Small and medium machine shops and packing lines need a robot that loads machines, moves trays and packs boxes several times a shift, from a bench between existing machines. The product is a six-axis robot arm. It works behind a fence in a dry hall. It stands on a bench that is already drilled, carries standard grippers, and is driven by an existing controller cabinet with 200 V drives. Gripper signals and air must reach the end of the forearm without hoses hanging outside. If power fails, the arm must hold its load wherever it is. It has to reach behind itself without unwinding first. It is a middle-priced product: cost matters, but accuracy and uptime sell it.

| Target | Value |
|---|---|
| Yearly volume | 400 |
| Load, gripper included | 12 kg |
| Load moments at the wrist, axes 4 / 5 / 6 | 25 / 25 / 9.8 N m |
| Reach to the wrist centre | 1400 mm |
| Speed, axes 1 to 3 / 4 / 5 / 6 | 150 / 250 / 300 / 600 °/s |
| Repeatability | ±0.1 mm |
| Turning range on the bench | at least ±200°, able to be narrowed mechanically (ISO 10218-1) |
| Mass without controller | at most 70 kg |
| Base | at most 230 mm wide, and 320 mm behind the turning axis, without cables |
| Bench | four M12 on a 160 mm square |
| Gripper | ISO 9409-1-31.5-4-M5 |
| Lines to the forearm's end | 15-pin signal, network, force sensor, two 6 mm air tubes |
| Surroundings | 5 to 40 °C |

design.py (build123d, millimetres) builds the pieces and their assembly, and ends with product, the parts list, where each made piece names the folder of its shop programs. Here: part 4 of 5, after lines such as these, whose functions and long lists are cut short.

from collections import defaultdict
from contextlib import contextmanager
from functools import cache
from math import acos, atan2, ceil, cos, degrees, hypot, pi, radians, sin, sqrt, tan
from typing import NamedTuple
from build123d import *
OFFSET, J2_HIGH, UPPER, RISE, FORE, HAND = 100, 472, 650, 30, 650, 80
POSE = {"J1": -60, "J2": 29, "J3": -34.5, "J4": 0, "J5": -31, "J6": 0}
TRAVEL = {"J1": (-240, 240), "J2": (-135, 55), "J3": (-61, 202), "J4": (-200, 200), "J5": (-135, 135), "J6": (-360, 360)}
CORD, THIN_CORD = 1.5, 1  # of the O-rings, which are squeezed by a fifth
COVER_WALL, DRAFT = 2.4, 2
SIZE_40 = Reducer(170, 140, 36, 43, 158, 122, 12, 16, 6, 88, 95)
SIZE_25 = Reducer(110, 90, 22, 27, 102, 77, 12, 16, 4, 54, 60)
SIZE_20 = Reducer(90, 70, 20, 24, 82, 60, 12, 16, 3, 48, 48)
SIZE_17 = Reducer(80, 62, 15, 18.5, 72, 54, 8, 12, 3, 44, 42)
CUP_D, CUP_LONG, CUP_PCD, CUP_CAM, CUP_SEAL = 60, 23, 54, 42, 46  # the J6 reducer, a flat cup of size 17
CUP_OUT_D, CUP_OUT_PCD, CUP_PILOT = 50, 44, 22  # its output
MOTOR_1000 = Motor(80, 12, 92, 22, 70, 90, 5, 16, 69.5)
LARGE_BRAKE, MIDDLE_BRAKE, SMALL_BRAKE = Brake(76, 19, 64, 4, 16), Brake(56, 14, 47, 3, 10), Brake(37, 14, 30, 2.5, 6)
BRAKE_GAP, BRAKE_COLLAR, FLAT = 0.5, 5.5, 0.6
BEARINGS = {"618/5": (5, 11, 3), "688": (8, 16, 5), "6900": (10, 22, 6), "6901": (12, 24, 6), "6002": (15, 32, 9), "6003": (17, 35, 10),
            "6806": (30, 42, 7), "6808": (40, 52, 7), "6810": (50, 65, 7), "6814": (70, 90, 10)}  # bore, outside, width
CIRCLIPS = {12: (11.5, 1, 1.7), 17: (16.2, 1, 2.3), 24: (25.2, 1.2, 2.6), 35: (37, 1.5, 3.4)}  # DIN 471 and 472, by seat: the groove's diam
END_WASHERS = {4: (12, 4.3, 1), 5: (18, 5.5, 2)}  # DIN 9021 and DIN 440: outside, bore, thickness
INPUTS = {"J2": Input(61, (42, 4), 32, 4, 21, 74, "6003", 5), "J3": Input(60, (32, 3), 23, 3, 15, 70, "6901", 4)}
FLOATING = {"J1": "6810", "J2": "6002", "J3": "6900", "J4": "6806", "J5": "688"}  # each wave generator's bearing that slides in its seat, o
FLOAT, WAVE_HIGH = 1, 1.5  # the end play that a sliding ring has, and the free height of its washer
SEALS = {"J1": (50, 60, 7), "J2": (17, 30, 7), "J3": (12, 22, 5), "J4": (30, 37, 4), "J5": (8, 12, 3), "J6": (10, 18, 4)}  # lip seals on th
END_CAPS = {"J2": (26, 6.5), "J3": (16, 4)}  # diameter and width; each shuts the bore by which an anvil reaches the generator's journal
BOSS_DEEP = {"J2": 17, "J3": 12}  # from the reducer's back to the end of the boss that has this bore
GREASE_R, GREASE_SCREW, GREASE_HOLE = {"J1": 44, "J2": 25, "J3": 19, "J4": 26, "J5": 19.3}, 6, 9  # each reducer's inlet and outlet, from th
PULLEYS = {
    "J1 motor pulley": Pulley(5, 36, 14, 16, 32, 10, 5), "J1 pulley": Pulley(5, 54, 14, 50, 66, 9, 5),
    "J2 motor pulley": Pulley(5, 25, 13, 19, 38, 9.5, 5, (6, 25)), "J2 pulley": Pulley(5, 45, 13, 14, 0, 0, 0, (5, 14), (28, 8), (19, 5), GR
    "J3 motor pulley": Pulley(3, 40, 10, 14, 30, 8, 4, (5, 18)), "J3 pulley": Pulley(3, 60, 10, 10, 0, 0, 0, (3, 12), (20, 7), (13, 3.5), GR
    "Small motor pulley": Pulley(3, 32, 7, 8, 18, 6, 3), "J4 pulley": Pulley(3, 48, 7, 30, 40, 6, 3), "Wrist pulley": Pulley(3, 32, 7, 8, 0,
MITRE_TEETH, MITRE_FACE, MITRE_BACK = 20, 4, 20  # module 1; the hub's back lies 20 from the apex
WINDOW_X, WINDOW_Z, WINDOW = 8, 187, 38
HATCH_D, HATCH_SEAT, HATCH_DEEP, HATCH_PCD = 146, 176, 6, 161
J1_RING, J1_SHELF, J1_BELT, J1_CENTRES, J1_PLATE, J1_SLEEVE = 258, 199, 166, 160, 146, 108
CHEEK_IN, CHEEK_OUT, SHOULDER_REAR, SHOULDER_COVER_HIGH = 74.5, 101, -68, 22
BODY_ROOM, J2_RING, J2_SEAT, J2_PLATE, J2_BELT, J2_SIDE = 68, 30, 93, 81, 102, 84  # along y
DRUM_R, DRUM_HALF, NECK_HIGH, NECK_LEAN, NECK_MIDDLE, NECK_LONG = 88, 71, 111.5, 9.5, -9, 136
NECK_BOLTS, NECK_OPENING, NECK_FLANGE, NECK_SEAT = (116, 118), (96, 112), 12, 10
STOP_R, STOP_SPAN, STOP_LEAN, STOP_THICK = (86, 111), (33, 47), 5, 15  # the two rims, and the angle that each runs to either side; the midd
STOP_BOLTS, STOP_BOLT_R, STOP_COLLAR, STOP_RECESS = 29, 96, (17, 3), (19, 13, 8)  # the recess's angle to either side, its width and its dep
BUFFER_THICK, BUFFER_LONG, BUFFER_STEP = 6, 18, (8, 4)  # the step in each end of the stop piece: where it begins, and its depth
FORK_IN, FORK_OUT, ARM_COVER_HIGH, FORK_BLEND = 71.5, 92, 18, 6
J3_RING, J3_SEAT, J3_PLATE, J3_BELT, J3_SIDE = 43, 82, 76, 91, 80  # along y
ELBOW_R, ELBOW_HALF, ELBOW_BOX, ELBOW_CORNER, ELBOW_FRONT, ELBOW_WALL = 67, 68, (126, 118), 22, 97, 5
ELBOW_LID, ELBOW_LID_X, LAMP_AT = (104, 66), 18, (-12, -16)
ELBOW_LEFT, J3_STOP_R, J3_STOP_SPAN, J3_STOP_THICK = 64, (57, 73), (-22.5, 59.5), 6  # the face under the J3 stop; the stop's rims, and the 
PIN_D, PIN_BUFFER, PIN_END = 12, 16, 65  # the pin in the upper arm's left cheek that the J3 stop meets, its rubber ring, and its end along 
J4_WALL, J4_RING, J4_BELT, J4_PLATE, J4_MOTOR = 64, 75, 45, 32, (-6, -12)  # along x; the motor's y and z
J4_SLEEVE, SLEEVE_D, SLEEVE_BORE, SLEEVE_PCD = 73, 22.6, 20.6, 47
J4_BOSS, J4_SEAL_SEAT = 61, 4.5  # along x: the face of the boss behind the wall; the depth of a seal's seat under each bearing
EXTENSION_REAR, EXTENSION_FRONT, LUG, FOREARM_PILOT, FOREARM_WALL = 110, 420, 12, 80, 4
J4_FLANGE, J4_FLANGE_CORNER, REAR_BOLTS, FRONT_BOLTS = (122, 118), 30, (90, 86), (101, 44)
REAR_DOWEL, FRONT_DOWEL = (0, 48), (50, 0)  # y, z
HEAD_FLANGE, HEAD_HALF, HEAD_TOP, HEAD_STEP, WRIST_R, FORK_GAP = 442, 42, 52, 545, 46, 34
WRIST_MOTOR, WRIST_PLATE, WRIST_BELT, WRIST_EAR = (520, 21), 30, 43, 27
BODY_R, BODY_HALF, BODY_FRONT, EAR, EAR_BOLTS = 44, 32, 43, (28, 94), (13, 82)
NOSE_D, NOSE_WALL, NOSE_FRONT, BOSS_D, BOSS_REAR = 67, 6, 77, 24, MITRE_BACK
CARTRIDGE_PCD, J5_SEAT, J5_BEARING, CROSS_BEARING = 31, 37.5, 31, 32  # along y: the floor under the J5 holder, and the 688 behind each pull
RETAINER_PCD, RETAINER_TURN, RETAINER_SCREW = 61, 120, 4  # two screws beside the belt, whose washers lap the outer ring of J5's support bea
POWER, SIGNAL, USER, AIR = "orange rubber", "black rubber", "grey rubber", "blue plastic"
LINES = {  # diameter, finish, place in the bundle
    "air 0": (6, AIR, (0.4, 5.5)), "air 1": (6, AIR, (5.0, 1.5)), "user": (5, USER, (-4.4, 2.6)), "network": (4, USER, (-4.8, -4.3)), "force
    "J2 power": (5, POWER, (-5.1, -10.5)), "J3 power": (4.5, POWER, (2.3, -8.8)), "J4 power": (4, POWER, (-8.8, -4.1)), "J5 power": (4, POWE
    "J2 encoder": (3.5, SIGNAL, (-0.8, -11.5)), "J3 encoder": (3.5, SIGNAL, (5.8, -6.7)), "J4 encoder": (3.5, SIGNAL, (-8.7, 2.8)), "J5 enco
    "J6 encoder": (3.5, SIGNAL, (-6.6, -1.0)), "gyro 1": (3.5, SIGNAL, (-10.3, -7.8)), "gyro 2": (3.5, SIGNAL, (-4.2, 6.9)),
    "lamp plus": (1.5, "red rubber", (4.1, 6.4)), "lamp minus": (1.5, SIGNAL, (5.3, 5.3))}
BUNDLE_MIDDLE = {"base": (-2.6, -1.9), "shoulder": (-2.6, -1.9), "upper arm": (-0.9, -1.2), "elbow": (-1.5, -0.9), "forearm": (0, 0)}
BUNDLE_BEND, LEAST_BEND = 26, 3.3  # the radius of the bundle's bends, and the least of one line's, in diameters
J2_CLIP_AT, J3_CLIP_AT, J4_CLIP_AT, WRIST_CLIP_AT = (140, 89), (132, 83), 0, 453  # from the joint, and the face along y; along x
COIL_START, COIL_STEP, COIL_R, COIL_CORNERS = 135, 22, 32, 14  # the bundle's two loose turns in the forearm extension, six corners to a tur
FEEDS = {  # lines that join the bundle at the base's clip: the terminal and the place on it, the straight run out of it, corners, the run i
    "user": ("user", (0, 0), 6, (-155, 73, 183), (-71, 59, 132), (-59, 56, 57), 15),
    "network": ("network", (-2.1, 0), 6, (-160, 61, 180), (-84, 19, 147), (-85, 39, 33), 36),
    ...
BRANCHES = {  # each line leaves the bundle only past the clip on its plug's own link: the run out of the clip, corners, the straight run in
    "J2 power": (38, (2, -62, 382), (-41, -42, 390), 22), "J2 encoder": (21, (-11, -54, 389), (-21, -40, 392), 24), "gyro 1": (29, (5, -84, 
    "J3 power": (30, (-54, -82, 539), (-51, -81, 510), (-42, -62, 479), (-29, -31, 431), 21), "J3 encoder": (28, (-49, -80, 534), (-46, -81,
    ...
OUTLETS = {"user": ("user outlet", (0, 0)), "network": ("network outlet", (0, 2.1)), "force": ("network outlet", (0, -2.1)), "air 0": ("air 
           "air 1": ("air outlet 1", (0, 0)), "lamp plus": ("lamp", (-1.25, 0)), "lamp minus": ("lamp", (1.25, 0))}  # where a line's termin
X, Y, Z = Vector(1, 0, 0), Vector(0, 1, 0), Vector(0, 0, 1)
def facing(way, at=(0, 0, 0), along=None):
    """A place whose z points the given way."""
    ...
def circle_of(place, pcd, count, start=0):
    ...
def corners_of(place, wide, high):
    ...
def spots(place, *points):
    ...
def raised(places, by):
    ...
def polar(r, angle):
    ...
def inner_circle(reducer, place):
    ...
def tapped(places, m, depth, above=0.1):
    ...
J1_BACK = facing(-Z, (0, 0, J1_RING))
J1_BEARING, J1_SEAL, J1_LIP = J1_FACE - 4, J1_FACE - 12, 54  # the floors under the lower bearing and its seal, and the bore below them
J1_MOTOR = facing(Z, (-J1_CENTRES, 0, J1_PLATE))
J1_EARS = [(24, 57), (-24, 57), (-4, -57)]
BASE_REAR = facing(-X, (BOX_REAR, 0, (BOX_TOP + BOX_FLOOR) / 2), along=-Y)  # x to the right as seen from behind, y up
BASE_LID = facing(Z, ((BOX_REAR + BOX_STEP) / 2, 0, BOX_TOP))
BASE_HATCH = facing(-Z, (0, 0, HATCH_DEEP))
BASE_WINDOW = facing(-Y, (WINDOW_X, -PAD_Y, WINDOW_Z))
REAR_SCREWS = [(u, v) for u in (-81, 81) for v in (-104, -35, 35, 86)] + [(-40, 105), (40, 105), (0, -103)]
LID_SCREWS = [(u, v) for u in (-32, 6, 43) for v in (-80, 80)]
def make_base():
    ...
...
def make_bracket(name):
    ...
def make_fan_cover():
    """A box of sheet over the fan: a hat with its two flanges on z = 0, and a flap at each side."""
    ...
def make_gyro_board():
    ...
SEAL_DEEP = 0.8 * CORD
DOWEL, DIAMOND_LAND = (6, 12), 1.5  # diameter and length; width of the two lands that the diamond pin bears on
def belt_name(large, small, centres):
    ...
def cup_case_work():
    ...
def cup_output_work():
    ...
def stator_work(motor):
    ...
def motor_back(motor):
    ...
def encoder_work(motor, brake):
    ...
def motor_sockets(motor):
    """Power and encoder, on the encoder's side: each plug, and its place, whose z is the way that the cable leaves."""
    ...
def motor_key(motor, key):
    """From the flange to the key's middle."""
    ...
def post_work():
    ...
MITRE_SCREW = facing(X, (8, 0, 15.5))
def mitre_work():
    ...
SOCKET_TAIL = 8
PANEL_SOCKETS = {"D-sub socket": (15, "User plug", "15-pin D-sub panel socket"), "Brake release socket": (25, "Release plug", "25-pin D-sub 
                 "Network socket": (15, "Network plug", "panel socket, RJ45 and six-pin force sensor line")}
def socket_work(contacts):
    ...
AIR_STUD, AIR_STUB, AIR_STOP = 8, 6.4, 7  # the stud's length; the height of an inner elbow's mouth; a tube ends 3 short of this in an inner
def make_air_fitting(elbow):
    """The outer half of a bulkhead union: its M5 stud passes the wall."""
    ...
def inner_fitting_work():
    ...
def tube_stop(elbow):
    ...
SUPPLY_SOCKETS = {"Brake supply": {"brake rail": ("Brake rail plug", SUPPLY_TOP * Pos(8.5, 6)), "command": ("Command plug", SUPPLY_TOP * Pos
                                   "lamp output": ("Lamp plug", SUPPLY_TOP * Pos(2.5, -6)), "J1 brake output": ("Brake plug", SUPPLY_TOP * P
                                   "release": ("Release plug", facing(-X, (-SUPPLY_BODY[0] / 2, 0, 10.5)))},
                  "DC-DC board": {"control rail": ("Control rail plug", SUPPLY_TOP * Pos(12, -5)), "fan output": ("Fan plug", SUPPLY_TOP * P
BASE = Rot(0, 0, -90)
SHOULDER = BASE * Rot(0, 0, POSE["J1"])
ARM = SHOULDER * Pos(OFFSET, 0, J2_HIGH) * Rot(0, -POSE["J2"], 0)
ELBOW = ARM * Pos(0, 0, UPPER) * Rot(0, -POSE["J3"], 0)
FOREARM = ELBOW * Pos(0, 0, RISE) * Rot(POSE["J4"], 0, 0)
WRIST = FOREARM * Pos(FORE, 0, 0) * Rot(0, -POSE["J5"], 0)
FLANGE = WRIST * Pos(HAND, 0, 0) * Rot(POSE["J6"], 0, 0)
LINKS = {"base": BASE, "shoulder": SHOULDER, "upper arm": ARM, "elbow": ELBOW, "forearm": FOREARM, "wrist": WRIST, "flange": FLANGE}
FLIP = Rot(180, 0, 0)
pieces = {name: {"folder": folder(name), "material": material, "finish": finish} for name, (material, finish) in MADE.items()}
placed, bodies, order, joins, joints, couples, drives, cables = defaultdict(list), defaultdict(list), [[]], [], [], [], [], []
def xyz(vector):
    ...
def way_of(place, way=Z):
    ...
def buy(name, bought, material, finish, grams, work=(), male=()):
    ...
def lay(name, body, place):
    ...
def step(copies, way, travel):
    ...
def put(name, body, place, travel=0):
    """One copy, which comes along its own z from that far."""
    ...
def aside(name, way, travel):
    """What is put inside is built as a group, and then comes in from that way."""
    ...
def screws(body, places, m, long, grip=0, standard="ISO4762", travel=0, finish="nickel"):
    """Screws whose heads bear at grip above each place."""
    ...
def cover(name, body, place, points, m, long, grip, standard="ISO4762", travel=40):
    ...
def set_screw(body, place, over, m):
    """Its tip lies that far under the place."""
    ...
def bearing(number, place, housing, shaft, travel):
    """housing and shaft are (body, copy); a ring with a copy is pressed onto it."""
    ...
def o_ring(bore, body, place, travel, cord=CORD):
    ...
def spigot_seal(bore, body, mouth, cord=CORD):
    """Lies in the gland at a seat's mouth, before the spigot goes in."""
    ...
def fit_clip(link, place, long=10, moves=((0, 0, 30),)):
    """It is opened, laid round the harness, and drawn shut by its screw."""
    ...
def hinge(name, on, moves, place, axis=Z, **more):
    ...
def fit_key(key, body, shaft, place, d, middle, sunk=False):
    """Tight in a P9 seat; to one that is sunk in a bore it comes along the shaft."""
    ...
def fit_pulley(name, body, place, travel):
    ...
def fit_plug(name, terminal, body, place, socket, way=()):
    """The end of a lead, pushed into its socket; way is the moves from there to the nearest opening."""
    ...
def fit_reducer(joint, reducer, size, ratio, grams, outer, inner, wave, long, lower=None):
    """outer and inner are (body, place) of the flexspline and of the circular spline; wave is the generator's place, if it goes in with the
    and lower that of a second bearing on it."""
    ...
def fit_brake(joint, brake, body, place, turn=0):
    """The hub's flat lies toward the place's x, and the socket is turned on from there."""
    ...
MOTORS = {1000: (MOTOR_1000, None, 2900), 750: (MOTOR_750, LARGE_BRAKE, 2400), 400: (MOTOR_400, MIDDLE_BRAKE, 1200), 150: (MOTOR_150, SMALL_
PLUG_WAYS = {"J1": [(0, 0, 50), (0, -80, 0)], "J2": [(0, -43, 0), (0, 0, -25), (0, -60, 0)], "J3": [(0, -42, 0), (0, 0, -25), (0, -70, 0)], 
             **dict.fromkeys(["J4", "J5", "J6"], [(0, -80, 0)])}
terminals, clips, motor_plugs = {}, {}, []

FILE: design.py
def motor_unit(joint, watts, body, place, turn, plate, pulley, teeth_at, spin=0, **rating):
    """A motor with its encoder, plate, pulley and brake; the pulley's teeth start that far from the flange, and the rotor is turned by spin."""
    motor, brake, grams = MOTORS[watts]
    bought, rotor, axis = f"AC servo motor 200 V {watts} W with battery-less absolute encoder", f"{joint} rotor", place * Rot(0, 0, turn)
    shaft, sizes = axis * Rot(0, 0, spin), PULLEYS[pulley]
    unit = [lay(buy(f"Motor {watts} W stator", bought, "steel", "dark grey paint", round(0.7 * grams), stator_work(motor)), body, axis),
            lay(buy(f"Motor {watts} W rotor", bought, "steel", "steel", round(0.24 * grams)), rotor, shaft),
            lay(buy(f"Motor {watts} W encoder", bought, "aluminium", "black plastic", round(0.06 * grams), encoder_work(motor, brake)), body, axis)]
    step(unit, Z, 0)
    if plate in BRACKETS:
        thick = BRACKETS[plate].thick
        put(plate, body, place * facing(-Z, (0, J4_SHELF, thick), along=-Y), -80)
    else:
        thick = PLATES[plate]().thick
        put(plate, body, place, 80)
    screws(body, spots(place, *square_of(motor.pcd / sqrt(2))), motor.screw, {3: 8, 4: 10, 5: 12 if thick < 6 else 16}[motor.screw], thick)
    if sizes.key:
        fit_key(sizes.key, rotor, unit[1], shaft, motor.shaft, motor_key(motor, sizes.key))
    wheel = fit_pulley(pulley, rotor, shaft * Pos(0, 0, teeth_at - sizes.hub - rim(sizes)), 70)
    for kind, (plug, socket) in zip(("power", "encoder"), motor_sockets(motor)):
        motor_plugs.append((plug, f"{joint} {kind}", body, axis * socket, unit[2], PLUG_WAYS[joint]))
    if brake:
        fit_brake(joint, brake, body, axis * motor_back(motor))
    hinge(rotor, body, rotor, axis)
    drives.append({"joint": joint, "by": unit[:2], "brake": True, **rating})
    return wheel


def fit_belt(joint, name, body, place, motor, wheels, driver):
    """From the pulley at place to the motor's; wheels are the motor's pulley and the other."""
    sizes = [PULLEYS[copy.rpartition("-")[0]] for copy in wheels[::-1]]
    toward = (place.inverse() * motor).position
    BELTS[name] = (*sizes, hypot(toward.X, toward.Y))
    buy(name, belt_name(*BELTS[name]), "rubber CR", "black rubber", round(BELTS[name][2] * sizes[0].face * sizes[0].pitch / 400))
    copy = lay(name, body, place * Rot(0, 0, degrees(atan2(toward.Y, toward.X))))
    order[-1].append({"put": [copy], "in_place": "wound"})  # an endless belt, laid over the pulleys from their free ends while its motor is slid inward
    couples.append({"follows": f"{joint} rotor", "drive": driver, "between": wheels, "belt": copy})


BELTS = {}


def geared(joint, on, place, axis, ratio, between):
    """A reducer's input, which turns about the joint's own axis."""
    hinge(f"{joint} input", on, f"{joint} input", place, axis)
    couples.append({"follows": f"{joint} input", "drive": joint, "ratio": ratio, "between": list(between), "unit": True})


def wave_washer(joint, body, mouth):
    """It lies on the floor of the floating bearing's seat, takes up the stack's tolerance, and presses the shaft against its other bearing."""
    _, outside, wide = BEARINGS[FLOATING[joint]]
    name = buy(f"Wave washer {outside}", f"wave washer for a bearing of {outside}, {WAVE_HIGH} high when free", "spring steel", "blackened steel", round(outside / 30, 1))
    pieces[name]["flexible"] = True
    put(name, body, mouth * Pos(0, 0, -wide - FLOAT), 60)


def shaft_seal(joint, body, floor, housing):
    """Pressed down to the floor of its seat, with the lip toward the grease."""
    bore = SEALS[joint][0]
    name = buy(f"Shaft seal {bore}", "shaft seal {} x {} x {}".format(*SEALS[joint]), "rubber NBR", "black rubber", round(bore * SEALS[joint][2] / 30, 1))
    joins.append([put(name, body, floor, 40), housing, "press"])


def grease_plugs(body, places, m=GREASE_SCREW):
    name = "Grease plug" if m == GREASE_SCREW else "Small grease plug"
    pieces[name] = {"bought": f"ISO4026 M{m}x6"}
    for place in places:
        put(name, body, place, 8)


def end_cap(joint, body, back, housing):
    """Pressed in through the hollow side plate, flush with its boss, once the anvil is out."""
    d, wide = END_CAPS[joint]
    name = buy(f"End cap {d}", f"sealing end cap {d} x {wide}, rubber on a steel cup", "rubber NBR", "black rubber", round(d * d / 130, 1))
    joins.append([put(name, body, back * Pos(0, 0, -BOSS_DEEP[joint]), -120), housing, "press"])


def fit_circlip(seat, body, place, travel):
    floor, thick, wide = CIRCLIPS[seat]
    name = buy(f"Circlip {seat}", f"retaining ring DIN {472 if floor > seat else 471} {seat} x {thick}", "spring steel", "blackened steel", round(seat * thick * wide / 42, 1))
    pieces[name]["flexible"] = True
    put(name, body, place, travel)


def fit_input(joint, body, axis, low, pcd, m, long):
    """The input shaft, its bearing in the holder that also centres the circular spline, and its pulley's key; axis is the joint's, at y = 0."""
    side, pulley, turning = INPUTS[joint], PULLEYS[f"{joint} pulley"], f"{joint} input"
    name, profile, foot = f"{joint} bearing holder", TURNED[f"{joint} bearing holder"][0], axis * Pos(0, 0, side.floor)
    (bore, outside, wide), place, high = BEARINGS[side.bearing], axis * Pos(0, 0, low), length(profile)
    shaft = put(f"{joint} input shaft", turning, foot, 70)
    screws(turning, circle_of(foot, side.pcd, 4, 45), side.screw, 2 * side.screw + 2, side.flange[1])
    spigot_seal(round(profile.outside[0][0]), body, place * end(profile.outside[0][1]))
    with aside(name, way_of(axis), 70):  # pressed on against an anvil that passes the side plate and the bulkhead, and bears on the generator's journal
        holder = put(name, body, place)
        bearing(side.bearing, axis * Pos(0, 0, side.seat), (body, holder), (turning, shaft), -30)
        fit_circlip(outside, body, axis * Pos(0, 0, side.seat - CIRCLIPS[outside][1]), -10)
        grease_plugs(body, grease_ports(joint, place * end(high)))
    screws(body, circle_of(place, pcd, 4), m, long, high)
    fit_circlip(bore, turning, axis * Pos(0, 0, side.seat + wide), 40)
    shaft_seal(joint, body, axis * Pos(0, 0, hub_start(joint) - 1 - SEALS[joint][2]), holder)
    fit_key(pulley.key, turning, shaft, axis, pulley.bore, hub_start(joint) + stub(joint) / 2, sunk=True)


def fit_end_washer(body, place, m, long):
    """A large washer, and the screw that clamps it."""
    put(buy(f"End washer M{m}", "large washer {} x {} x {}".format(*END_WASHERS[m]), "steel", "zinc steel", round(END_WASHERS[m][0]**2 * END_WASHERS[m][2] / 180, 1)), body, place, 12)
    screws(body, [place], m, long, END_WASHERS[m][2], "ISO7380")


def fit_keyed_pulley(joint, axis):
    """A washer and a screw clamp it against the shaft's shoulder."""
    m, turning, well = INPUTS[joint].end_screw, f"{joint} input", axis * Pos(0, 0, hub_start(joint) + stub(joint) + 0.5)
    pulley = fit_pulley(f"{joint} pulley", turning, well * Pos(0, 0, PULLEYS[f"{joint} pulley"].well[1]) * FLIP, -30)
    fit_end_washer(turning, well, m, 2 * m + 2)
    return pulley


def fit_gyro(name, body, place):
    pieces["Standoff"] = {"bought": "STANDOFF M3x8"}
    with aside(name, way_of(place), 40):
        plate = put("Gyro plate", body, place)
        for spot in spots(place, *GYRO_HOLES):
            joins.append([put("Standoff", body, spot, -12), plate, "press"])  # clinched
        cover("Gyro board", body, place * Pos(0, 0, 8), GYRO_HOLES, 3, 6, 1.6)
    screws(body, spots(place, *GYRO_PLATE_SCREWS), 3, 6, 2)
    terminals[name] = (body, place * facing(Y, (GYRO_PLUG, GYRO_BOARD[1] / 2 - 1, 11.5)))


def fit_socket(terminal, name, body, place, wall):
    contacts, plug, bought = PANEL_SOCKETS[name]
    socket = put(buy(name, bought, "PBT", "black plastic", 8, socket_work(contacts)), body, place, 20)
    screws(body, spots(place * end(-wall, -1), *socket_screws(contacts)), 3, 6 if wall < 3 else 8)
    fit_plug(plug, terminal, body, place * end(-SOCKET_TAIL, -1), socket)


def wire(d, finish, path):
    """A cable along (body, corner) points. Each corner is rounded to more than three diameters, or to a larger radius that is given with it."""
    through = [[path[0][0], xyz(path[0][1]), xyz((path[1][1] - path[0][1]).normalized())]]
    for (_, a, *_), (body, b, *radius), (_, c, *_) in zip(path, path[1:], path[2:]):
        before, after = (b - a).normalized(), (c - b).normalized()
        turn = radians(before.get_angle(after))
        if turn < 0.001:
            through.append([body, xyz(b), xyz(before)])
            continue
        r, inward = max(LEAST_BEND * d, 4 / turn, *radius), (after - before * before.dot(after)).normalized()
        count = ceil(turn / min(1.2, 0.6 + 1.5 * (r / (LEAST_BEND * d) - 1)))  # the tighter the bend, the closer its points
        for t in (turn * k / count for k in range(count + 1)):
            through.append([body, xyz(b + before * r * (sin(t) - tan(turn / 2)) + inward * r * (1 - cos(t))), xyz(before * cos(t) + inward * sin(t))])
    through.append([path[-1][0], xyz(path[-1][1]), xyz((path[-1][1] - path[-2][1]).normalized())])
    cables.append({"d": d, "finish": finish, "through": through})


def on(body, *points):
    return [(body, (LINKS[body] * Pos(*point)).position) for point in points]


def leaving(terminal, far, beside=(0, 0)):
    body, place = terminals[terminal]
    return [(body, (place * Pos(*beside, out)).position) for out in (0, far)]


def strand(trunk, u, v):
    """The corners of a line that lies at u, v in the bundle, each with the radius that keeps it beside the others."""
    ways = [(b - a).normalized() for (_, a), (_, b) in zip(trunk, trunk[1:])]
    across, up, points = ways[0].cross(Z), Z, []
    for (body, corner), before, after in zip(trunk, ways[:1] + ways, ways + ways[-1:]):
        off, mitre, inward = across * (u - BUNDLE_MIDDLE[body][0]) + up * (v - BUNDLE_MIDDLE[body][1]), (before + after).normalized(), after - before * before.dot(after)
        points.append((body, corner + off - before * (off.dot(mitre) / before.dot(mitre)), BUNDLE_BEND - off.dot(inward) / max(inward.length, 0.001)))
        across, up = (way - mitre * (2 * way.dot(mitre)) for way in (across, up))
    return points


def fit_j1():
    put("Base", "base", BASE)
    back = SHOULDER * J1_BACK
    wave = BASE * J1_BACK * Rot(0, 0, 167)
    shaft_seal("J1", "base", BASE * Pos(0, 0, J1_SEAL), "Base-1")
    with aside("shoulder", Z, 120):
        put("Shoulder", "shoulder", SHOULDER)
        grease_plugs("shoulder", raised([SHOULDER * port for port in J1_PORTS], -0.5))
        joins.append([put("J1 sleeve", "shoulder", SHOULDER * Pos(0, 0, J1_RING + 11 - J1_SLEEVE), -30), "Shoulder-1", "glue"])
        wave_washer("J1", "shoulder", back)
        pair = fit_reducer("J1", SIZE_40, 40, 120, 5400, ("shoulder", back), ("base", BASE * J1_BACK), wave, 50, BASE * Pos(0, 0, J1_BEARING))
    screws("base", inner_circle(SIZE_40, BASE * facing(-Z, (0, 0, J1_SHELF))), 6, 30)
    geared("J1", "base", BASE, Z, -120, pair)
    big = PULLEYS["J1 pulley"]
    driven = fit_pulley("J1 pulley", "J1 input", wave * Pos(0, 0, J1_RING - J1_BELT - length(pulley_profile(big))), 200)
    motor = BASE * J1_MOTOR
    with aside("J1 motor unit", way_of(BASE, -X), 140):
        wheel = motor_unit("J1", 1000, "base", motor, 0, "J1 motor plate", "J1 motor pulley", J1_BELT - J1_PLATE, 180, rated=400, peak=800, speed=200)
        pad = put(buy("Thermal sheet", "self-adhesive thermal sheet, silicone, 64 x 50 x 1.2", "silicone", "grey rubber", 9), "base", motor * facing(X, (MOTOR_1000.frame / 2, 0, -HEAT_BLOCK[2] / 2), along=Z), 20)
        joins.append([pad, "Motor 1000 W stator-1", "glue"])
        block = lay("Heat block", "base", motor * Pos(*HEAT_AT))
        step([block], way_of(motor, X), 20)
        screws("base", [motor * Pos(*HEAT_AT)], 5, 16, 6)
        buy("Brake post", f"hexagon spacer M4 x {BRAKE_POST}, male and female", "steel", "zinc steel", 9, post_work(), [(4, 5.5)])
        step([lay("Brake post", "base", spot) for spot in spots(motor * Pos(0, 0, 6), *BRAKE_POSTS)], Z, 20)
    fit_belt("J1", "J1 belt", "base", BASE * Pos(0, 0, J1_BELT), motor, [wheel, driven], "J1 input")
    pieces["Washer M6"] = {"bought": "ISO7089 M6"}
    step([lay("Washer M6", "base", spot) for spot in raised(spots(motor, *J1_EARS), 6)], Z, 20)
    screws("base", spots(motor, *J1_EARS), 6, 30, 7.6)
    cover("J1 brake plate", "base", motor * Pos(0, 0, 6 + BRAKE_POST), BRAKE_POSTS, 4, 20, 5, travel=60)  # from above, once the belt is on
    fit_brake("J1", LARGE_BRAKE, "base", motor * Pos(0, 0, 11 + BRAKE_POST) * Rot(0, 0, 180), 120)


def fit_j2():
    axis, back = SHOULDER * cheek(1, 0), ARM * J2_BACK
    with aside("drum", way_of(ARM), 220):
        put("Upper arm root", "upper arm", ARM)
        wave_washer("J2", "upper arm", back)
        pair = fit_reducer("J2", SIZE_40, 40, 120, 5400, ("upper arm", back), ("shoulder", axis * Pos(0, 0, J2_RING)), axis * Pos(0, 0, J2_RING), 50)
        bearing("6814", SHOULDER * cheek(-1, DRUM_HALF - 10), ("upper arm", "Upper arm root-1"), ("shoulder", None), 30)
    cover("J2 side plate", "shoulder", SHOULDER * cheek(-1, DRUM_HALF - 10), [polar(J2_SIDE_PCD / 2, 30 + 60 * k) for k in range(6)], 5, 12, 28, travel=60)
    fit_input("J2", "shoulder", axis, J2_FACE - HOLDER_LOW, J2_HOLDER_PCD, 4, 12)
    end_cap("J2", "upper arm", back, "Upper arm root-1")
    screws("shoulder", inner_circle(SIZE_40, axis), 6, 35, J2_SEAT)
    geared("J2", "shoulder", ARM, -Y, -120, pair)
    driven = fit_keyed_pulley("J2", axis)
    motor = SHOULDER * J2_MOTOR
    with aside("J2 motor unit", way_of(motor), 190):
        wheel = motor_unit("J2", 750, "shoulder", motor, 90, "J2 motor plate", "J2 motor pulley", J2_BELT - J2_PLATE, rated=380, peak=800, speed=167)
    fit_belt("J2", "J2 belt", "shoulder", axis * Pos(0, 0, J2_BELT), motor, [wheel, driven], "J2 input")
    screws("shoulder", spots(motor, *J2_EARS), 5, 12, 4)
    stop = ARM * STOP_FACE  # its buffers meet the left cheek half a degree beyond each end of J2's range, and its steel 2 degrees beyond
    with aside("J2 stop", way_of(stop), 50):
        piece = put("Stop piece", "upper arm", stop)
        for side in (1, -1):
            floor = stop * Pos(0, 0, STOP_THICK / 2) * stop_end(side) * Pos(BUFFER_STEP[0] + 1 + BUFFER_LONG / 2, 0, -BUFFER_STEP[1])
            joins.append([put("J2 buffer", "upper arm", floor, 10), piece, "glue"])
    step([lay("Stop collar", "upper arm", spot) for spot in spots(stop * Pos(0, 0, STOP_THICK - COLLAR_SHANK), *STOP_HOLES)], way_of(stop), 40)
    screws("upper arm", spots(stop, *STOP_HOLES), 10, 40, STOP_THICK + STOP_COLLAR[1])
    pieces["Dowel"] = {"bought": "ISO2338 6x12"}
    buy("Diamond pin", "diamond locating pin {} x {}, shank m6, head g6".format(*DOWEL), "hardened steel", "steel", 2.3)
    for name, spot in zip(("Dowel", "Diamond pin"), spots(ARM * NECK, *NECK_DOWELS)):  # the lands stand square to the line between the two
        joins.append([put(name, "upper arm", spot * Pos(0, 0, -DOWEL_SUNK), 20), "Upper arm root-1", "press"])
    step([lay("Upper arm", "upper arm", ARM)], way_of(ARM * NECK), 30)
    buy("Washer M8", "hardened washer ISO 7092 8.4 x 15 x 1.6", "steel", "nickel", 1.5)
    for spot in corners_of(ARM * NECK, *NECK_BOLTS):
        put("Washer M8", "upper arm", spot * Pos(0, 0, NECK_SEAT), 120)
        screws("upper arm", [spot], 8, 25, NECK_SEAT + 1.6, travel=120)


def fit_j3():
    axis, back = ARM * fork(1, 0), ELBOW * J3_BACK
    pin, stop = ARM * PIN * Pos(0, 0, PIN_END - FORK_OUT), ELBOW * J3_STOP_FACE  # the stop meets the pin's ring half a degree beyond each end of J3's range, and the pin 2 degrees beyond
    joins.append([put("J3 stop pin", "upper arm", pin, 40), "Upper arm-1", "press"])
    joins.append([put("J3 buffer", "upper arm", pin, -15), "J3 stop pin-1", "press"])
    with aside("elbow", way_of(ARM, X), 190):
        put("Elbow housing", "elbow", ELBOW)
        grease_plugs("elbow", raised([ELBOW * port for port in J4_PORTS], -0.5))
        wave_washer("J3", "elbow", back)
        pair = fit_reducer("J3", SIZE_25, 25, 120, 1440, ("elbow", back), ("upper arm", axis * Pos(0, 0, J3_RING)), axis * Pos(0, 0, J3_RING), 30)
        joins.append([put("Dowel", "elbow", stop * Pos(*J3_STOP_PIN, -6.5), 20), "Elbow housing-1", "press"])
        cover("J3 stop", "elbow", stop, J3_STOP_HOLES, 6, 20, J3_STOP_THICK, "ISO10642")
        bearing("6810", ARM * fork(-1, ELBOW_HALF - 7), ("elbow", "Elbow housing-1"), ("upper arm", None), 30)
    cover("J3 side plate", "upper arm", ARM * fork(-1, ELBOW_HALF - 7), [polar(J3_SIDE_PCD / 2, 36 + 72 * k) for k in range(5)], 4, 12, 23, travel=50)
    fit_input("J3", "upper arm", axis, J3_FACE - HOLDER_LOW, J3_HOLDER_PCD, 3, 10)
    end_cap("J3", "elbow", back, "Elbow housing-1")
    screws("upper arm", inner_circle(SIZE_25, axis), 4, 20, J3_SEAT)
    geared("J3", "upper arm", ELBOW, -Y, -120, pair)
    driven = fit_keyed_pulley("J3", axis)
    motor = ARM * J3_MOTOR
    with aside("J3 motor unit", way_of(motor), 160):
        wheel = motor_unit("J3", 400, "upper arm", motor, 0, "J3 motor plate", "J3 motor pulley", J3_BELT - J3_PLATE, rated=140, peak=217, speed=200)
    fit_belt("J3", "J3 belt", "upper arm", axis * Pos(0, 0, J3_BELT), motor, [wheel, driven], "J3 input")
    screws("upper arm", spots(motor, *J3_EARS), 4, 10, 3)


def fit_j4():
    back, wave = ELBOW * J4_BACK, ELBOW * J4_BACK * Rot(0, 0, 105)
    spline = FOREARM * facing(X, (J4_RING, 0, 0))
    flange = spline * Pos(0, 0, SIZE_20.length - HOLDER_LOW)
    shaft_seal("J4", "elbow", back * Pos(0, 0, J4_SEAL - J4_RING), "Elbow housing-1")
    wave_washer("J4", "elbow", back)
    pair = fit_reducer("J4", SIZE_20, 20, 80, 890, ("elbow", back), ("forearm", spline), wave, 30)
    geared("J4", "elbow", FOREARM, X, 81, pair)
    driven = fit_pulley("J4 pulley", "J4 input", wave * Pos(0, 0, J4_BELT + length(pulley_profile(PULLEYS["J4 pulley"])) - J4_RING) * FLIP, 140)
    with aside("J4 flange", way_of(back), 30):
        put("J4 flange", "forearm", flange)
        shaft_seal("J4", "forearm", flange * end(7 + J4_SEAL_SEAT, -1), "J4 flange-1")
        bearing("6806", flange, ("forearm", "J4 flange-1"), ("J4 input", "J4 wave generator-1"), -20)
        joins.append([put("Dowel", "forearm", flange * Pos(*REAR_DOWEL, 7), 20), "J4 flange-1", "press"])
    screws("forearm", inner_circle(SIZE_20, flange), 3, 20, 14)
    cover("J4 sleeve", "forearm", flange * Pos(0, 0, 16 - J4_SLEEVE), [polar(SLEEVE_PCD / 2, 45 + 90 * k) for k in range(4)], 3, 6, J4_SLEEVE, travel=90)
    joins.append([put("Sleeve mouth", "forearm", flange * Pos(0, 0, 12 - J4_SLEEVE), -20), "J4 sleeve-1", "press"])
    motor = ELBOW * J4_MOTOR_PLACE
    with aside("J4 motor unit", -way_of(motor), 150):
        wheel = motor_unit("J4", 150, "elbow", motor, 270, "J4 motor plate", "Small motor pulley", J4_BELT - J4_PLATE, rated=40, peak=74, speed=300)
    fit_belt("J4", "J4 belt", "elbow", back * Pos(0, 0, J4_BELT - J4_RING), motor, [wheel, driven], "J4 input")
    screws("elbow", spots(motor * FLIP, *SMALL_EARS), 3, 10)
    step([lay("Forearm extension", "forearm", FOREARM)], way_of(back), 20)
    for spot in corners_of(FOREARM * facing(X), *REAR_BOLTS):
        screws("forearm", [spot], 5, 20, EXTENSION_REAR + LUG, travel=150)
    with aside("head", way_of(back), 20):
        head = put("Forearm head", "forearm", FOREARM)
        joins.append([put("Dowel", "forearm", FOREARM * HEAD_JOINT * Pos(*FRONT_DOWEL, -5), -20), head, "press"])
    screws("forearm", corners_of(FOREARM * facing(X), *FRONT_BOLTS), 5, 30, HEAD_BOLT_SEAT)


def fit_mitre_shaft(name, body, housing, place, foot, outer):
    """The outer bearing is pressed up to the shaft's collar at the bench, and goes into the housing by its outer ring.
    The inner one follows by both rings, with the shaft's far end on the anvil."""
    with aside(f"{name} with its bearing", way_of(place), 80):
        shaft = put(name, body, place * Pos(0, 0, foot))
        bearing("688", place * Pos(0, 0, outer), ("wrist", housing), (body, shaft), -50)
    bearing("688", place * Pos(0, 0, MITRE_BACK), ("wrist", housing), (body, shaft), -20)


def fit_mitre(body, place):
    gear = put(buy("Mitre gear", "mitre gear, module 1, 20 teeth, hardened and lapped, bore 8", "case-hardening steel", "blackened steel", 15, mitre_work()), body, place, -20)
    set_screw(body, place * MITRE_SCREW, 4 + FLAT, 3)
    return gear

def fit_wrist():
    left, right = (FOREARM * head_side(side, 0) * Pos(FORE, 0) for side in (1, -1))
    nose, cross = WRIST * facing(X), WRIST * facing(-Y) * Rot(0, 0, 180 / MITRE_TEETH)
    cup, bought = nose * Pos(0, 0, BODY_FRONT + NOSE_WALL), "strain wave reducer with crossed-roller bearing, flat cup type, size 17, 50:1"
    with aside("wrist", way_of(FOREARM, X), 120):
        put("Wrist body", "wrist", WRIST)
        grease_plugs("wrist", raised([WRIST * port for port in MITRE_PORTS], -0.5))
        pair = fit_reducer("J5", SIZE_17, 17, 100, 420, ("wrist", WRIST * J5_FLOOR), ("forearm", left * Pos(0, 0, J5_BACK)), None, 20)
        spigot_seal(BOSS_D, "wrist", WRIST * WRIST_FRONT, THIN_CORD)
        spigot_seal(BOSS_D, "wrist", WRIST * WRIST_RIGHT, THIN_CORD)
        with aside("nose", way_of(nose), 60):
            put("Wrist nose", "wrist", nose * Pos(0, 0, BOSS_REAR))
            fit_mitre_shaft("J6 input shaft", "J6 input", "Wrist nose-1", nose, J6_SHAFT_END, BODY_FRONT)
            generator = put(buy("J6 wave generator", bought, "alloy steel", "steel", 65), "J6 input", cup, 40)  # pressed on with the shaft's far end on the anvil
            joins.append([generator, "J6 input shaft-1", "press"])
            gear = fit_mitre("J6 input", nose)
            o_ring(CUP_SEAL, "wrist", cup * Pos(0, 0, SEAL_DEEP - CORD / 2), 40)
            unit = [lay(buy("J6 circular spline", bought, "alloy steel", "steel", 190, cup_case_work()), "wrist", cup),
                    lay(buy("J6 flexspline", bought, "alloy steel", "steel", 140, cup_output_work()), "flange", cup)]
            step(unit, way_of(nose), 40)
            screws("wrist", circle_of(cup * FLIP, CUP_PCD, 8, 22.5), 3, 8, NOSE_WALL - 3.2)
            grease_plugs("flange", [cup * end(CUP_LONG - 2.5)])
            cover("Tool flange", "flange", cup * Pos(0, 0, CUP_LONG - 1.5), [polar(CUP_OUT_PCD / 2, 60 * k) for k in range(6)], 3, 10, 6.2)
        screws("wrist", corners_of(cup, *EAR_BOLTS), 4, 12)
    with aside("J5 shaft", way_of(left), 50):  # pressed together at the bench, and slid in through the cheek
        foot = left * Pos(0, 0, J5_SHAFT_END)
        shaft = put("J5 input shaft", "J5 input", foot)
        fit_key(J5_KEY, "J5 input", shaft, foot, 10, J5_WAVE - J5_SHAFT_END)
        joins.append([put("J5 wave generator", "J5 input", left * Pos(0, 0, J5_BACK), -30), shaft, "press"])
        bearing("618/5", WRIST * J5_FLOOR * Pos(0, 0, -3), ("wrist", None), ("J5 input", shaft), -10)
        bearing("688", left * Pos(0, 0, J5_BEARING), ("forearm", None), ("J5 input", shaft), 30)
    holder = left * Pos(0, 0, FORK_GAP - HOLDER_LOW)
    spigot_seal(SIZE_17.pilot, "forearm", left * Pos(0, 0, J5_SEAT), THIN_CORD)
    with aside("J5 bearing holder", way_of(left), 30):  # it centres the circular spline in the cheek, and its washer shuts the shaft in
        put("J5 bearing holder", "forearm", holder)
        shaft_seal("J5", "forearm", holder * end(J5_HOLDER + 1, -1), "J5 bearing holder-1")
        wave_washer("J5", "forearm", holder * FLIP)
        grease_plugs("forearm", grease_ports("J5", holder * end(J5_HOLDER)), 3)
    screws("forearm", inner_circle(SIZE_17, holder), 3, 10, J5_HOLDER)
    cartridge = WRIST * facing(-Y, (0, -BOSS_REAR, 0))
    with aside("cartridge", way_of(cross), 60):
        put("J6 cartridge", "wrist", cartridge)
        fit_mitre_shaft("J6 cross shaft", "J6 cross shaft", "J6 cartridge-1", cross, CROSS_END, CROSS_BEARING)
        shaft_seal("J6", "wrist", cross * Pos(0, 0, CROSS_BEARING + 6), "J6 cartridge-1")
        pinion = fit_mitre("J6 cross shaft", cross)
    screws("wrist", circle_of(cartridge, CARTRIDGE_PCD, 4, 45), 3, 12, 18.8)
    bearing("6808", right * Pos(0, 0, HEAD_HALF - 7), ("forearm", "Forearm head-1"), ("wrist", None), 30)
    for spot in retainers():
        fit_end_washer("forearm", FOREARM * spot, RETAINER_SCREW, 8)
    geared("J5", "forearm", WRIST, -Y, -100, pair)
    geared("J6", "wrist", FLANGE, X, -50, (generator, unit[1]))
    hinge("J6 cross shaft", "wrist", "J6 cross shaft", cross)
    couples.append({"follows": "J6 cross shaft", "drive": "J6 input", "ratio": -1, "between": [pinion, gear]})
    for joint, side, axis, shaft, rating in (("J5", 1, left, "J5 input", dict(rated=27, peak=37, speed=360)),
                                             ("J6", -1, cross, "J6 cross shaft", {"rated": 9.8, "peak": 23, "speed": 720, "with": "J5"})):
        driven = fit_pulley("Wrist pulley", shaft, axis * Pos(0, 0, WRIST_BELT + 8) * FLIP, -20)
        motor = FOREARM * wrist_motor(side)
        with aside(f"{joint} motor unit", way_of(motor), 130):
            wheel = motor_unit(joint, 150, "forearm", motor, 180, "Wrist motor plate", "Small motor pulley", WRIST_BELT - WRIST_PLATE, **rating)
        fit_belt(joint, "Wrist belt", "forearm", axis * Pos(0, 0, WRIST_BELT), motor, [wheel, driven], shaft)
        screws("forearm", spots(motor, *SMALL_EARS), 3, 10, 3)


def fit_air(terminal, body, outside, wall, toward=None):
    """A bulkhead union in two halves, which clamp the wall between them; with elbows, the inner one points toward that point."""
    elbow, inside = toward is not None, outside * end(-wall, -1)
    kind, finish = ("elbow", "#e4e4e8 plastic") if elbow else ("fitting", "nickel")
    if elbow:
        aim = (inside.inverse() * Pos(toward)).position
        inside *= Rot(0, 0, degrees(atan2(aim.Y, aim.X)))
    put(buy(f"Air {kind}", f"push-in {kind} for 6 mm tube, stud M5 x {AIR_STUD} with sealant", "brass", finish, 6, male=[(5, AIR_STUD)]), body, outside, 20)
    put(buy(f"Inner air {kind}", f"push-in {kind} for 6 mm tube, female M5", "brass", "nickel", 5, inner_fitting_work()), body, inside, 20)
    terminals[terminal] = (body, inside * tube_stop(elbow))


def fit_earth(place):
    """The connector plate is left bare under the foot."""
    cover("Earth plate", "base", place, BRACKETS["Earth plate"].screws, 3, 5, SHEET)
    stud = place * facing(X, (0, *BRACKETS["Earth plate"].holes[-1][:2]), along=-Y)
    pieces["Earth stud"], pieces["Earth nut"] = {"bought": "STUD M4x10"}, {"bought": "ISO4032 M4"}
    joins.append([put("Earth stud", "base", stud, -14), "Earth plate-1", "press"])  # clinched
    put(buy("Lock washer", "toothed lock washer DIN 6798 A 4.3", "spring steel", "zinc steel", 0.2), "base", stud * Pos(0, 0, SHEET), 12)
    put(buy("Earth lug", "crimp ring terminal M4, 2.5 mm2", "copper", "tin", 0.9), "base", stud * Pos(0, 0, SHEET + 0.8), 12)
    put("Earth nut", "base", stud * Pos(0, 0, SHEET + 1.6), 12)
    terminals["earth"] = ("base", stud * facing(Y, (0, 14, SHEET + 2.8)))


def plug_motors():
    for plug in motor_plugs:
        fit_plug(*plug)


def close_base():
    hatch, rear, bracket = BASE * Pos(0, 0, HATCH_DEEP), BASE * BASE_REAR, BRACKETS["Cable plate"]
    foot = hatch * Pos(*CABLE_PLATE_AT) * Rot(0, 0, -90)
    with aside("service cover", -Z, 140):
        put("Base service cover", "base", hatch * Pos(0, 0, -HATCH_THICK))
        cover("Cable plate", "base", foot, bracket.screws, 3, 6, bracket.thick)
        fit_clip("base", foot * facing(-X, (0, *bracket.taps[0][:2])), 8)
    screws("base", circle_of(BASE * BASE_HATCH, HATCH_PCD, 6), 4, 10, HATCH_THICK, "ISO7380")
    outside = rear * Pos(0, 0, REAR_THICK)
    sub = outside * Pos(*SUB_PLATE_AT)
    buy("DC-DC board", "DC/DC converter board, 24 V to 5 V, 3 A", "FR4", "green plastic", 35)
    buy("Brake supply", "brake power supply, 24 V 4 A, seven switched outputs, each with its command input", "aluminium", "aluminium", 60)
    for name, contacts in (("Power", "10 contacts of 23 A and 12 of 7.5 A"), ("Signal", "37 contacts of 3 A")):
        m = MAIN_SOCKETS[name][0]
        buy(f"{name} socket", f"circular jam-nut panel socket M{m} x 1.5, keyed, {contacts}", "brass", "nickel", round(m * m / 10), male=[(m, 10)])
        buy(f"{name} socket nut", f"jam nut M{m} x 1.5", "brass", "nickel", m // 3, [tapped([end(4)], m, 4)])
    with aside("connector plate", way_of(rear), 60):
        put("Connector plate", "base", rear)
        for terminal, name in zip(BASE_SOCKETS, PANEL_SOCKETS):
            fit_socket(terminal, name, "base", outside * Pos(*BASE_SOCKETS[terminal][1]), REAR_THICK)
        with aside("sub-plate", way_of(rear), 30):
            put("Connector sub-plate", "base", sub)
            for name, (_, _, at) in MAIN_SOCKETS.items():
                spot = sub * Pos(*at, 4)
                put(f"{name} socket", "base", spot, 20)
                put(f"{name} socket nut", "base", spot * Pos(0, 0, -8), -12)
                terminals[name.lower()] = ("base", spot * end(-10, -1))
        screws("base", spots(sub, *SUB_SCREWS), 4, 8, 4, "ISO7380")
        for k, spot in enumerate(spots(outside, *BASE_AIR)):
            fit_air(f"air {k}", "base", spot, REAR_THICK)
        for name, at in SUPPLY_AT.items():
            board = rear * Pos(*at) * FLIP
            cover(name, "base", board, SUPPLY_SCREWS, 3, 6, 2)
            for terminal, (plug, socket) in SUPPLY_SOCKETS[name].items():
                fit_plug(plug, terminal, "base", board * socket, f"{name}-1")
        fit_earth(rear * Pos(*EARTH_PLATE_AT) * Rot(0, 180, 0))
        fan, pieces["Fan nut"] = outside * Pos(*FAN_AT, FAN_COVER[2] - SHEET - FAN_THICK), {"bought": "ISO4032 M4"}
        with aside("fan unit", way_of(rear), 40):
            put("Fan cover", "base", outside * Pos(*FAN_AT))
            put(buy("Fan", "fan 24 V 2 W, 80 x 80 x 25", "PBT", "black plastic", 80), "base", fan, -70)
            screws("base", spots(fan, *square_of(FAN_HOLES)), 4, 35, FAN_THICK + SHEET, "ISO7380")
            step([lay("Fan nut", "base", spot) for spot in spots(fan * FLIP, *square_of(FAN_HOLES))], -way_of(rear), 40)
        terminals["fan"] = ("base", fan * end(0, -1))
        screws("base", spots(outside, *FAN_COVER_SCREWS), 4, 6, SHEET, "ISO7380")
    screws("base", spots(outside, *REAR_SCREWS), 4, 10, 0, "ISO7380")
    cover("Base cover", "base", BASE * BASE_LID, LID_SCREWS, 4, 10, 2, "ISO7380", 12)
    cover("Base window cover", "base", BASE * BASE_WINDOW, square_of(WINDOW - 9), 3, 6, 2, "ISO7380")


AIR_LEVEL = HEAD_ROOF.position.Z - AIR_STUB


def close_arm():
    fit_clip("shoulder", SHOULDER * J2_CLIP)
    fit_clip("upper arm", ARM * J3_CLIP)
    fit_clip("elbow", placed["J4 motor plate"][0] * facing(-X, (0, *BRACKETS["J4 motor plate"].taps[0][:2]), along=Z), 8)
    fit_clip("forearm", FOREARM * WRIST_CLIP, moves=[(0, 0, 6), (12, 0, 0), (0, 0, 70)])
    fit_gyro("gyro 1", "shoulder", SHOULDER * SHOULDER_BACK)
    cover("Shoulder centre cover", "shoulder", SHOULDER * SHOULDER_BACK, CENTRE_SCREWS, 4, 10, SEAT)
    fit_gyro("gyro 2", "elbow", ELBOW * ELBOW_GYRO)
    cover("Elbow cover", "elbow", ELBOW * ELBOW_BACK, ELBOW_SCREWS, 4, 10, SEAT)
    roof = ELBOW * ELBOW_ROOF
    lamp = roof * Pos(LAMP_AT[0] - ELBOW_LID_X, LAMP_AT[1], 2)
    with aside("lamp cover", way_of(roof), 40):
        put("Elbow service cover", "elbow", roof)
        put(buy("Lamp", "LED indicator lamp 24 V, M12 x 1", "PC", "#e8480c plastic", 4, male=[(12, 8)]), "elbow", lamp, 20)
        put(buy("Lamp nut", "panel nut M12 x 1", "brass", "nickel", 1.5, [tapped([end(3)], 12, 3)]), "elbow", lamp * Pos(0, 0, -5), -12)
        fit_plug("Lamp plug", "lamp", "elbow", lamp * end(-8, -1), "Lamp-1")
    screws("elbow", spots(roof, *ROOF_SCREWS), 3, 8, 2, "ISO7380")
    step([lay("Connector mount", "forearm", FOREARM * HUMP_FACE)], way_of(FOREARM), 30)
    screws("forearm", spots(FOREARM * HUMP_FACE, *HUMP_SCREWS), 2.5, 6, 1.5)
    lid = FOREARM * HEAD_ROOF
    with aside("air cover", way_of(lid), 40):
        put("Forearm service cover", "forearm", lid)
        for k, spot in enumerate(raised(spots(lid, *AIR_PORTS), HEAD_LID_THICK)):
            fit_air(f"air outlet {k}", "forearm", spot, HEAD_LID_THICK, (FOREARM * Pos(*AIR_BENDS[k], AIR_LEVEL)).position)
    screws("forearm", spots(lid, *HEAD_LID_SCREWS), 3, 8, HEAD_LID_THICK, "ISO7380")
    for side in (1, -1):
        cover("Shoulder cover", "shoulder", SHOULDER * cheek(side, CHEEK_OUT), SHOULDER_SCREWS, 4, 16, HIGH_SEAT)
        cover("Upper arm cover", "upper arm", ARM * fork(side, FORK_OUT), ARM_SCREWS, 4, 16, HIGH_SEAT)
        face = FOREARM * head_side(side, HEAD_HALF)
        with aside(f"forearm cover {'left' if side > 0 else 'right'}", way_of(face), 50):
            put("Forearm cover", "forearm", face)
            fit_socket(*(("user outlet", "D-sub socket") if side > 0 else ("network outlet", "Network socket")), "forearm", face * SOCKET_WALL, COVER_WALL - 0.2)
        screws("forearm", spots(face, *HEAD_SCREWS), 3, 8, SEAT)


def bundle_path():
    """From the rear box, once round the column, up through J1, by the right cheeks through J2 and J3, round the elbow, and through J4 into its coil."""
    def along(link, *distances):
        return [(link, (clips[link] * Pos(distance, 0)).position) for distance in distances]

    last = COIL_CORNERS - 1
    coil = [(COIL_START + COIL_STEP * k, *polar(COIL_R * min(k, 2, last - k) / 2, 60 * k)) for k in range(COIL_CORNERS)]
    return (on("base", (-165, 55, 87), (-137, 55, 87)) + along("base", -60, 0, 74) + on("base", (72, 0, 52), (38, -64, 66), (-84, -41, 82), (-78, 22, 96), (0, 0, 108))
            + on("shoulder", (0, 0, 289), (-4, -88, 310)) + along("shoulder", 30, 0, -J2_CLIP_AT[0])
            + on("upper arm", (0, -25, 0), (-19, -10, 270), (-25, -47, 442)) + along("upper arm", 28, 0) + on("upper arm", (0, -96, UPPER))
            + on("elbow", (0, -52, 0), (25, -27, -47), (-98, -34, -48), (-37, -53, 26)) + along("elbow", 33, 0, -10)
            + on("forearm", (30, 0, 0), *coil) + along("forearm", 0))


# Electrics. The controller, in its own cabinet, holds the mains breaker, each rail's fuse, the six amplifiers and the two-channel stop circuit,
# which cuts the amplifiers' supply and the brake rail, but not the control rail.
#   200 V three-phase, from the amplifiers by the power socket, one power cable to each motor: J1 6 A, J2 5 A and J3 2.8 A on contacts of 23 A,
#     J4 to J6 1.2 A each on contacts of 7.5 A there and of 5 A at the motor; three times that for under a second. A power plug holds only three phases and earth.
#   Brake rail, 24 V 3 A, from the stop circuit by the power socket and the red lead, to the brake supply: six brakes (42 W in all) and the lamp (0.5 W).
#     The controller switches each of its seven outputs by the blue command cable from the signal socket; with the rail cut, all brakes drop whatever these do.
#     Five brake pairs come back in the red lead and run on in their motors' power cables, which each leaves as a yellow lead to a plug on the brake; J1's brake has its own.
#     A hand unit with its own 24 V frees them through the brake release socket.
#   Control rail, 24 V 1 A, always on, by the signal socket and the white lead to the DC-DC board (18 W), which passes it on to the fan (2 W).
#   5 V 3 A, from the DC-DC board back through the white lead: six encoders and two gyro boards, each on its own RS-485 cable to the signal socket.
#   Earth: from the power socket to the stud of the earth plate, and on in each power cable to the motor's frame, which is screwed to its link's bare metal.
#   User lines, straight through: 15-pin D-sub, network, force sensor and two 6 mm air tubes.
#   Each link up to the forearm has one screwed clip, which holds every line before any of them branches off, so that no plug takes twist or pull.
#   The lines are torsion cable (360 degrees a metre), clipped untwisted with each joint at mid-travel. Between the clips even the shortest has
#     675 for J1, 715 for J2, 375 for J3 and 600 for J4.
#   The plugs pass the sleeves one by one, the widest first, and the air tubes go in last. The splices behind the power and signal sockets are left out
def lay_harness():
    trunk = bundle_path()
    held = {link: trunk.index((link, clip.position)) for link, clip in clips.items()}

    def past_clip(line, link, distance):
        (_, before, _), (_, middle, _) = line[held[link] - 1:held[link] + 1]
        return [(link, middle + (middle - before).normalized() * distance)]

    for name, (d, finish, (u, v)) in LINES.items():
        line = strand(trunk, u, v)
        if name in FEEDS:
            terminal, beside, far, *corners, run_in = FEEDS[name]
            first, head = held["base"], leaving(terminal, far, beside) + on("base", *corners) + past_clip(line, "base", -run_in)
        else:
            first, head = 0, leaving("power" if "power" in name else "signal", 14, (0.8 * (u - BUNDLE_MIDDLE["base"][0]) - 2, 0.8 * (BUNDLE_MIDDLE["base"][1] - v)))
        (run_out, *corners, far), (terminal, beside) = BRANCHES[name], OUTLETS.get(name, (name, (0, 0)))
        link = terminals[terminal][0]
        wire(d, finish, head + line[first:held[link] + 1] + past_clip(line, link, run_out) + on(link, *corners) + leaving(terminal, far, beside)[::-1])
    for joint in list(POSE)[1:]:
        out, plug = leaving(f"{joint} power", 7.5, (2.4, -2.8)), terminals[f"{joint} brake"][1]
        wire(2, "yellow rubber", out + leaving(f"{joint} brake", (out[1][1] - plug.position).dot(way_of(plug)))[::-1])
    wire(5, POWER, leaving("power", 6, (-6, -9)) + on("base", (-111, 41, 87), (-90, 13, 72)) + leaving("J1 power", 19)[::-1])
    wire(3.5, SIGNAL, leaving("signal", 6, (-4, 10)) + on("base", (-129, 52, 39), (-103, 28, 33)) + leaving("J1 encoder", 15)[::-1])
    wire(2.5, "yellow rubber", leaving("J1 brake output", 6) + on("base", (-158, -52, 184)) + leaving("J1 brake", 17)[::-1])
    wire(3, "yellow rubber", leaving("brake release", 14) + on("base", (-198, 16, 165)) + leaving("release", 6)[::-1])
    wire(5, "red rubber", leaving("power", 6, (-2, -13)) + on("base", (-104, 42, 133), (-98, -14, 155)) + leaving("brake rail", 50)[::-1])
    wire(3, "blue rubber", leaving("signal", 6, (2, -8)) + on("base", (-104, 54, 72), (-79, 0, 127)) + leaving("command", 71)[::-1])
    wire(3, "white rubber", leaving("signal", 35, (3, 10)) + on("base", (-126, 43, 59), (-105, 20, 73), (-93, -40, 155)) + leaving("control rail", 42)[::-1])
    wire(3, "green rubber", leaving("power", 11, (8, 9)) + leaving("earth", 11)[::-1])
    wire(1.5, "red rubber", leaving("fan", 43, (10, -0.9)) + on("base", (-205, -59, 120), (-197, -72, 155)) + leaving("fan output", 7, (-2.5, 0))[::-1])
    wire(1.5, SIGNAL, leaving("fan", 45, (10, 0.9)) + on("base", (-205, -68, 129), (-197, -68, 169)) + leaving("fan output", 8, (2.5, 0))[::-1])


def fit_up():
    names = list(LINKS)
    for k, (joint, axis) in enumerate(zip(POSE, (Z, -Y, -Y, X, -Y, X))):
        hinge(joint, names[k], names[k + 1], LINKS[names[k + 1]], axis, range=[limit - POSE[joint] for limit in TRAVEL[joint]])
    for stage in (fit_j1, fit_j2, fit_j3, fit_j4, fit_wrist, plug_motors, close_base, close_arm, lay_harness):
        stage()


def copies(name, shape):
    return [place * shape for place in placed[name]]


if __name__ == "__main__":
    fit_up()
    assembly = Compound(children=[
        *copies("Base", make_base()),  # Base
        *copies("Shoulder", make_shoulder()),  # Shoulder
        *copies("Upper arm root", make_root()),  # Upper arm root
        *copies("Upper arm", make_arm()),  # Upper arm
        *copies("Elbow housing", make_elbow()),  # Elbow housing
        *copies("Forearm extension", make_extension()),  # Forearm extension
        *copies("Forearm head", make_head()),  # Forearm head
        *copies("Shoulder cover", make_shoulder_cover()),  # Shoulder cover
        *copies("Upper arm cover", make_arm_cover()),  # Upper arm cover
        *copies("Forearm cover", make_forearm_cover()),  # Forearm cover
        *copies("Shoulder centre cover", make_centre_cover()),  # Shoulder centre cover
        *copies("Elbow cover", make_elbow_cover()),  # Elbow cover
        *copies("J2 input shaft", make_turned("J2 input shaft")),  # J2 input shaft
        *copies("J3 input shaft", make_turned("J3 input shaft")),  # J3 input shaft
        *copies("J5 input shaft", make_turned("J5 input shaft")),  # J5 input shaft
        *copies("J6 cross shaft", make_turned("J6 cross shaft")),  # J6 cross shaft
        *copies("J6 input shaft", make_turned("J6 input shaft")),  # J6 input shaft
        *copies("J2 bearing holder", make_turned("J2 bearing holder")),  # J2 bearing holder
        *copies("J3 bearing holder", make_turned("J3 bearing holder")),  # J3 bearing holder
        *copies("J5 bearing holder", make_turned("J5 bearing holder")),  # J5 bearing holder
        *copies("J2 side plate", make_turned("J2 side plate")),  # J2 side plate
        *copies("J3 side plate", make_turned("J3 side plate")),  # J3 side plate
        *copies("J1 sleeve", make_turned("J1 sleeve")),  # J1 sleeve
        *copies("J4 sleeve", make_turned("J4 sleeve")),  # J4 sleeve
        *copies("Sleeve mouth", make_turned("Sleeve mouth")),  # Sleeve mouth
        *copies("J4 flange", make_turned("J4 flange")),  # J4 flange
        *copies("J6 cartridge", make_turned("J6 cartridge")),  # J6 cartridge
        *copies("Wrist nose", make_turned("Wrist nose")),  # Wrist nose
        *copies("Tool flange", make_turned("Tool flange")),  # Tool flange
        *copies("Stop collar", make_turned("Stop collar")),  # Stop collar
        *copies("J3 stop pin", make_turned("J3 stop pin")),  # J3 stop pin
        *copies("J1 motor pulley", make_pulley("J1 motor pulley")),  # J1 motor pulley
        *copies("J1 pulley", make_pulley("J1 pulley")),  # J1 pulley
        *copies("J2 motor pulley", make_pulley("J2 motor pulley")),  # J2 motor pulley
        *copies("J2 pulley", make_pulley("J2 pulley")),  # J2 pulley
        *copies("J3 motor pulley", make_pulley("J3 motor pulley")),  # J3 motor pulley
        *copies("J3 pulley", make_pulley("J3 pulley")),  # J3 pulley
        *copies("Small motor pulley", make_pulley("Small motor pulley")),  # Small motor pulley
        *copies("J4 pulley", make_pulley("J4 pulley")),  # J4 pulley
        *copies("Wrist pulley", make_pulley("Wrist pulley")),  # Wrist pulley
        *copies("Heat block", make_heat_block()),  # Heat block
        *copies("J1 motor plate", make_plate("J1 motor plate")),  # J1 motor plate
        *copies("J1 brake plate", make_plate("J1 brake plate")),  # J1 brake plate
        *copies("J2 motor plate", make_plate("J2 motor plate")),  # J2 motor plate
        *copies("J3 motor plate", make_plate("J3 motor plate")),  # J3 motor plate
        *copies("J4 motor plate", make_bracket("J4 motor plate")),  # J4 motor plate
        *copies("Wrist motor plate", make_plate("Wrist motor plate")),  # Wrist motor plate
        *copies("Gyro plate", make_plate("Gyro plate")),  # Gyro plate
        *copies("Stop piece", make_plate("Stop piece")),  # Stop piece
        *copies("J2 buffer", make_plate("J2 buffer")),  # J2 buffer
        *copies("J3 stop", make_plate("J3 stop")),  # J3 stop
        *copies("J3 buffer", make_plate("J3 buffer")),  # J3 buffer
        *copies("Base cover", make_plate("Base cover")),  # Base cover
        *copies("Base window cover", make_plate("Base window cover")),  # Base window cover
        *copies("Base service cover", make_plate("Base service cover")),  # Base service cover
        *copies("Connector plate", make_plate("Connector plate")),  # Connector plate
        *copies("Connector sub-plate", make_plate("Connector sub-plate")),  # Connector sub-plate
        *copies("Elbow service cover", make_plate("Elbow service cover")),  # Elbow service cover
        *copies("Forearm service cover", make_plate("Forearm service cover")),  # Forearm service cover
        *copies("Connector mount", make_plate("Connector mount")),  # Connector mount
        *copies("Cable plate", make_bracket("Cable plate")),  # Cable plate
        *copies("Earth plate", make_bracket("Earth plate")),  # Earth plate
        *copies("Fan cover", make_fan_cover()),  # Fan cover
        *copies("Wrist body", make_wrist_body()),  # Wrist body
        *copies("Gyro board", make_gyro_board()),  # Gyro board
        *copies("Air elbow", make_air_fitting(True)),  # Air elbow
        *copies("Air fitting", make_air_fitting(False)),  # Air fitting
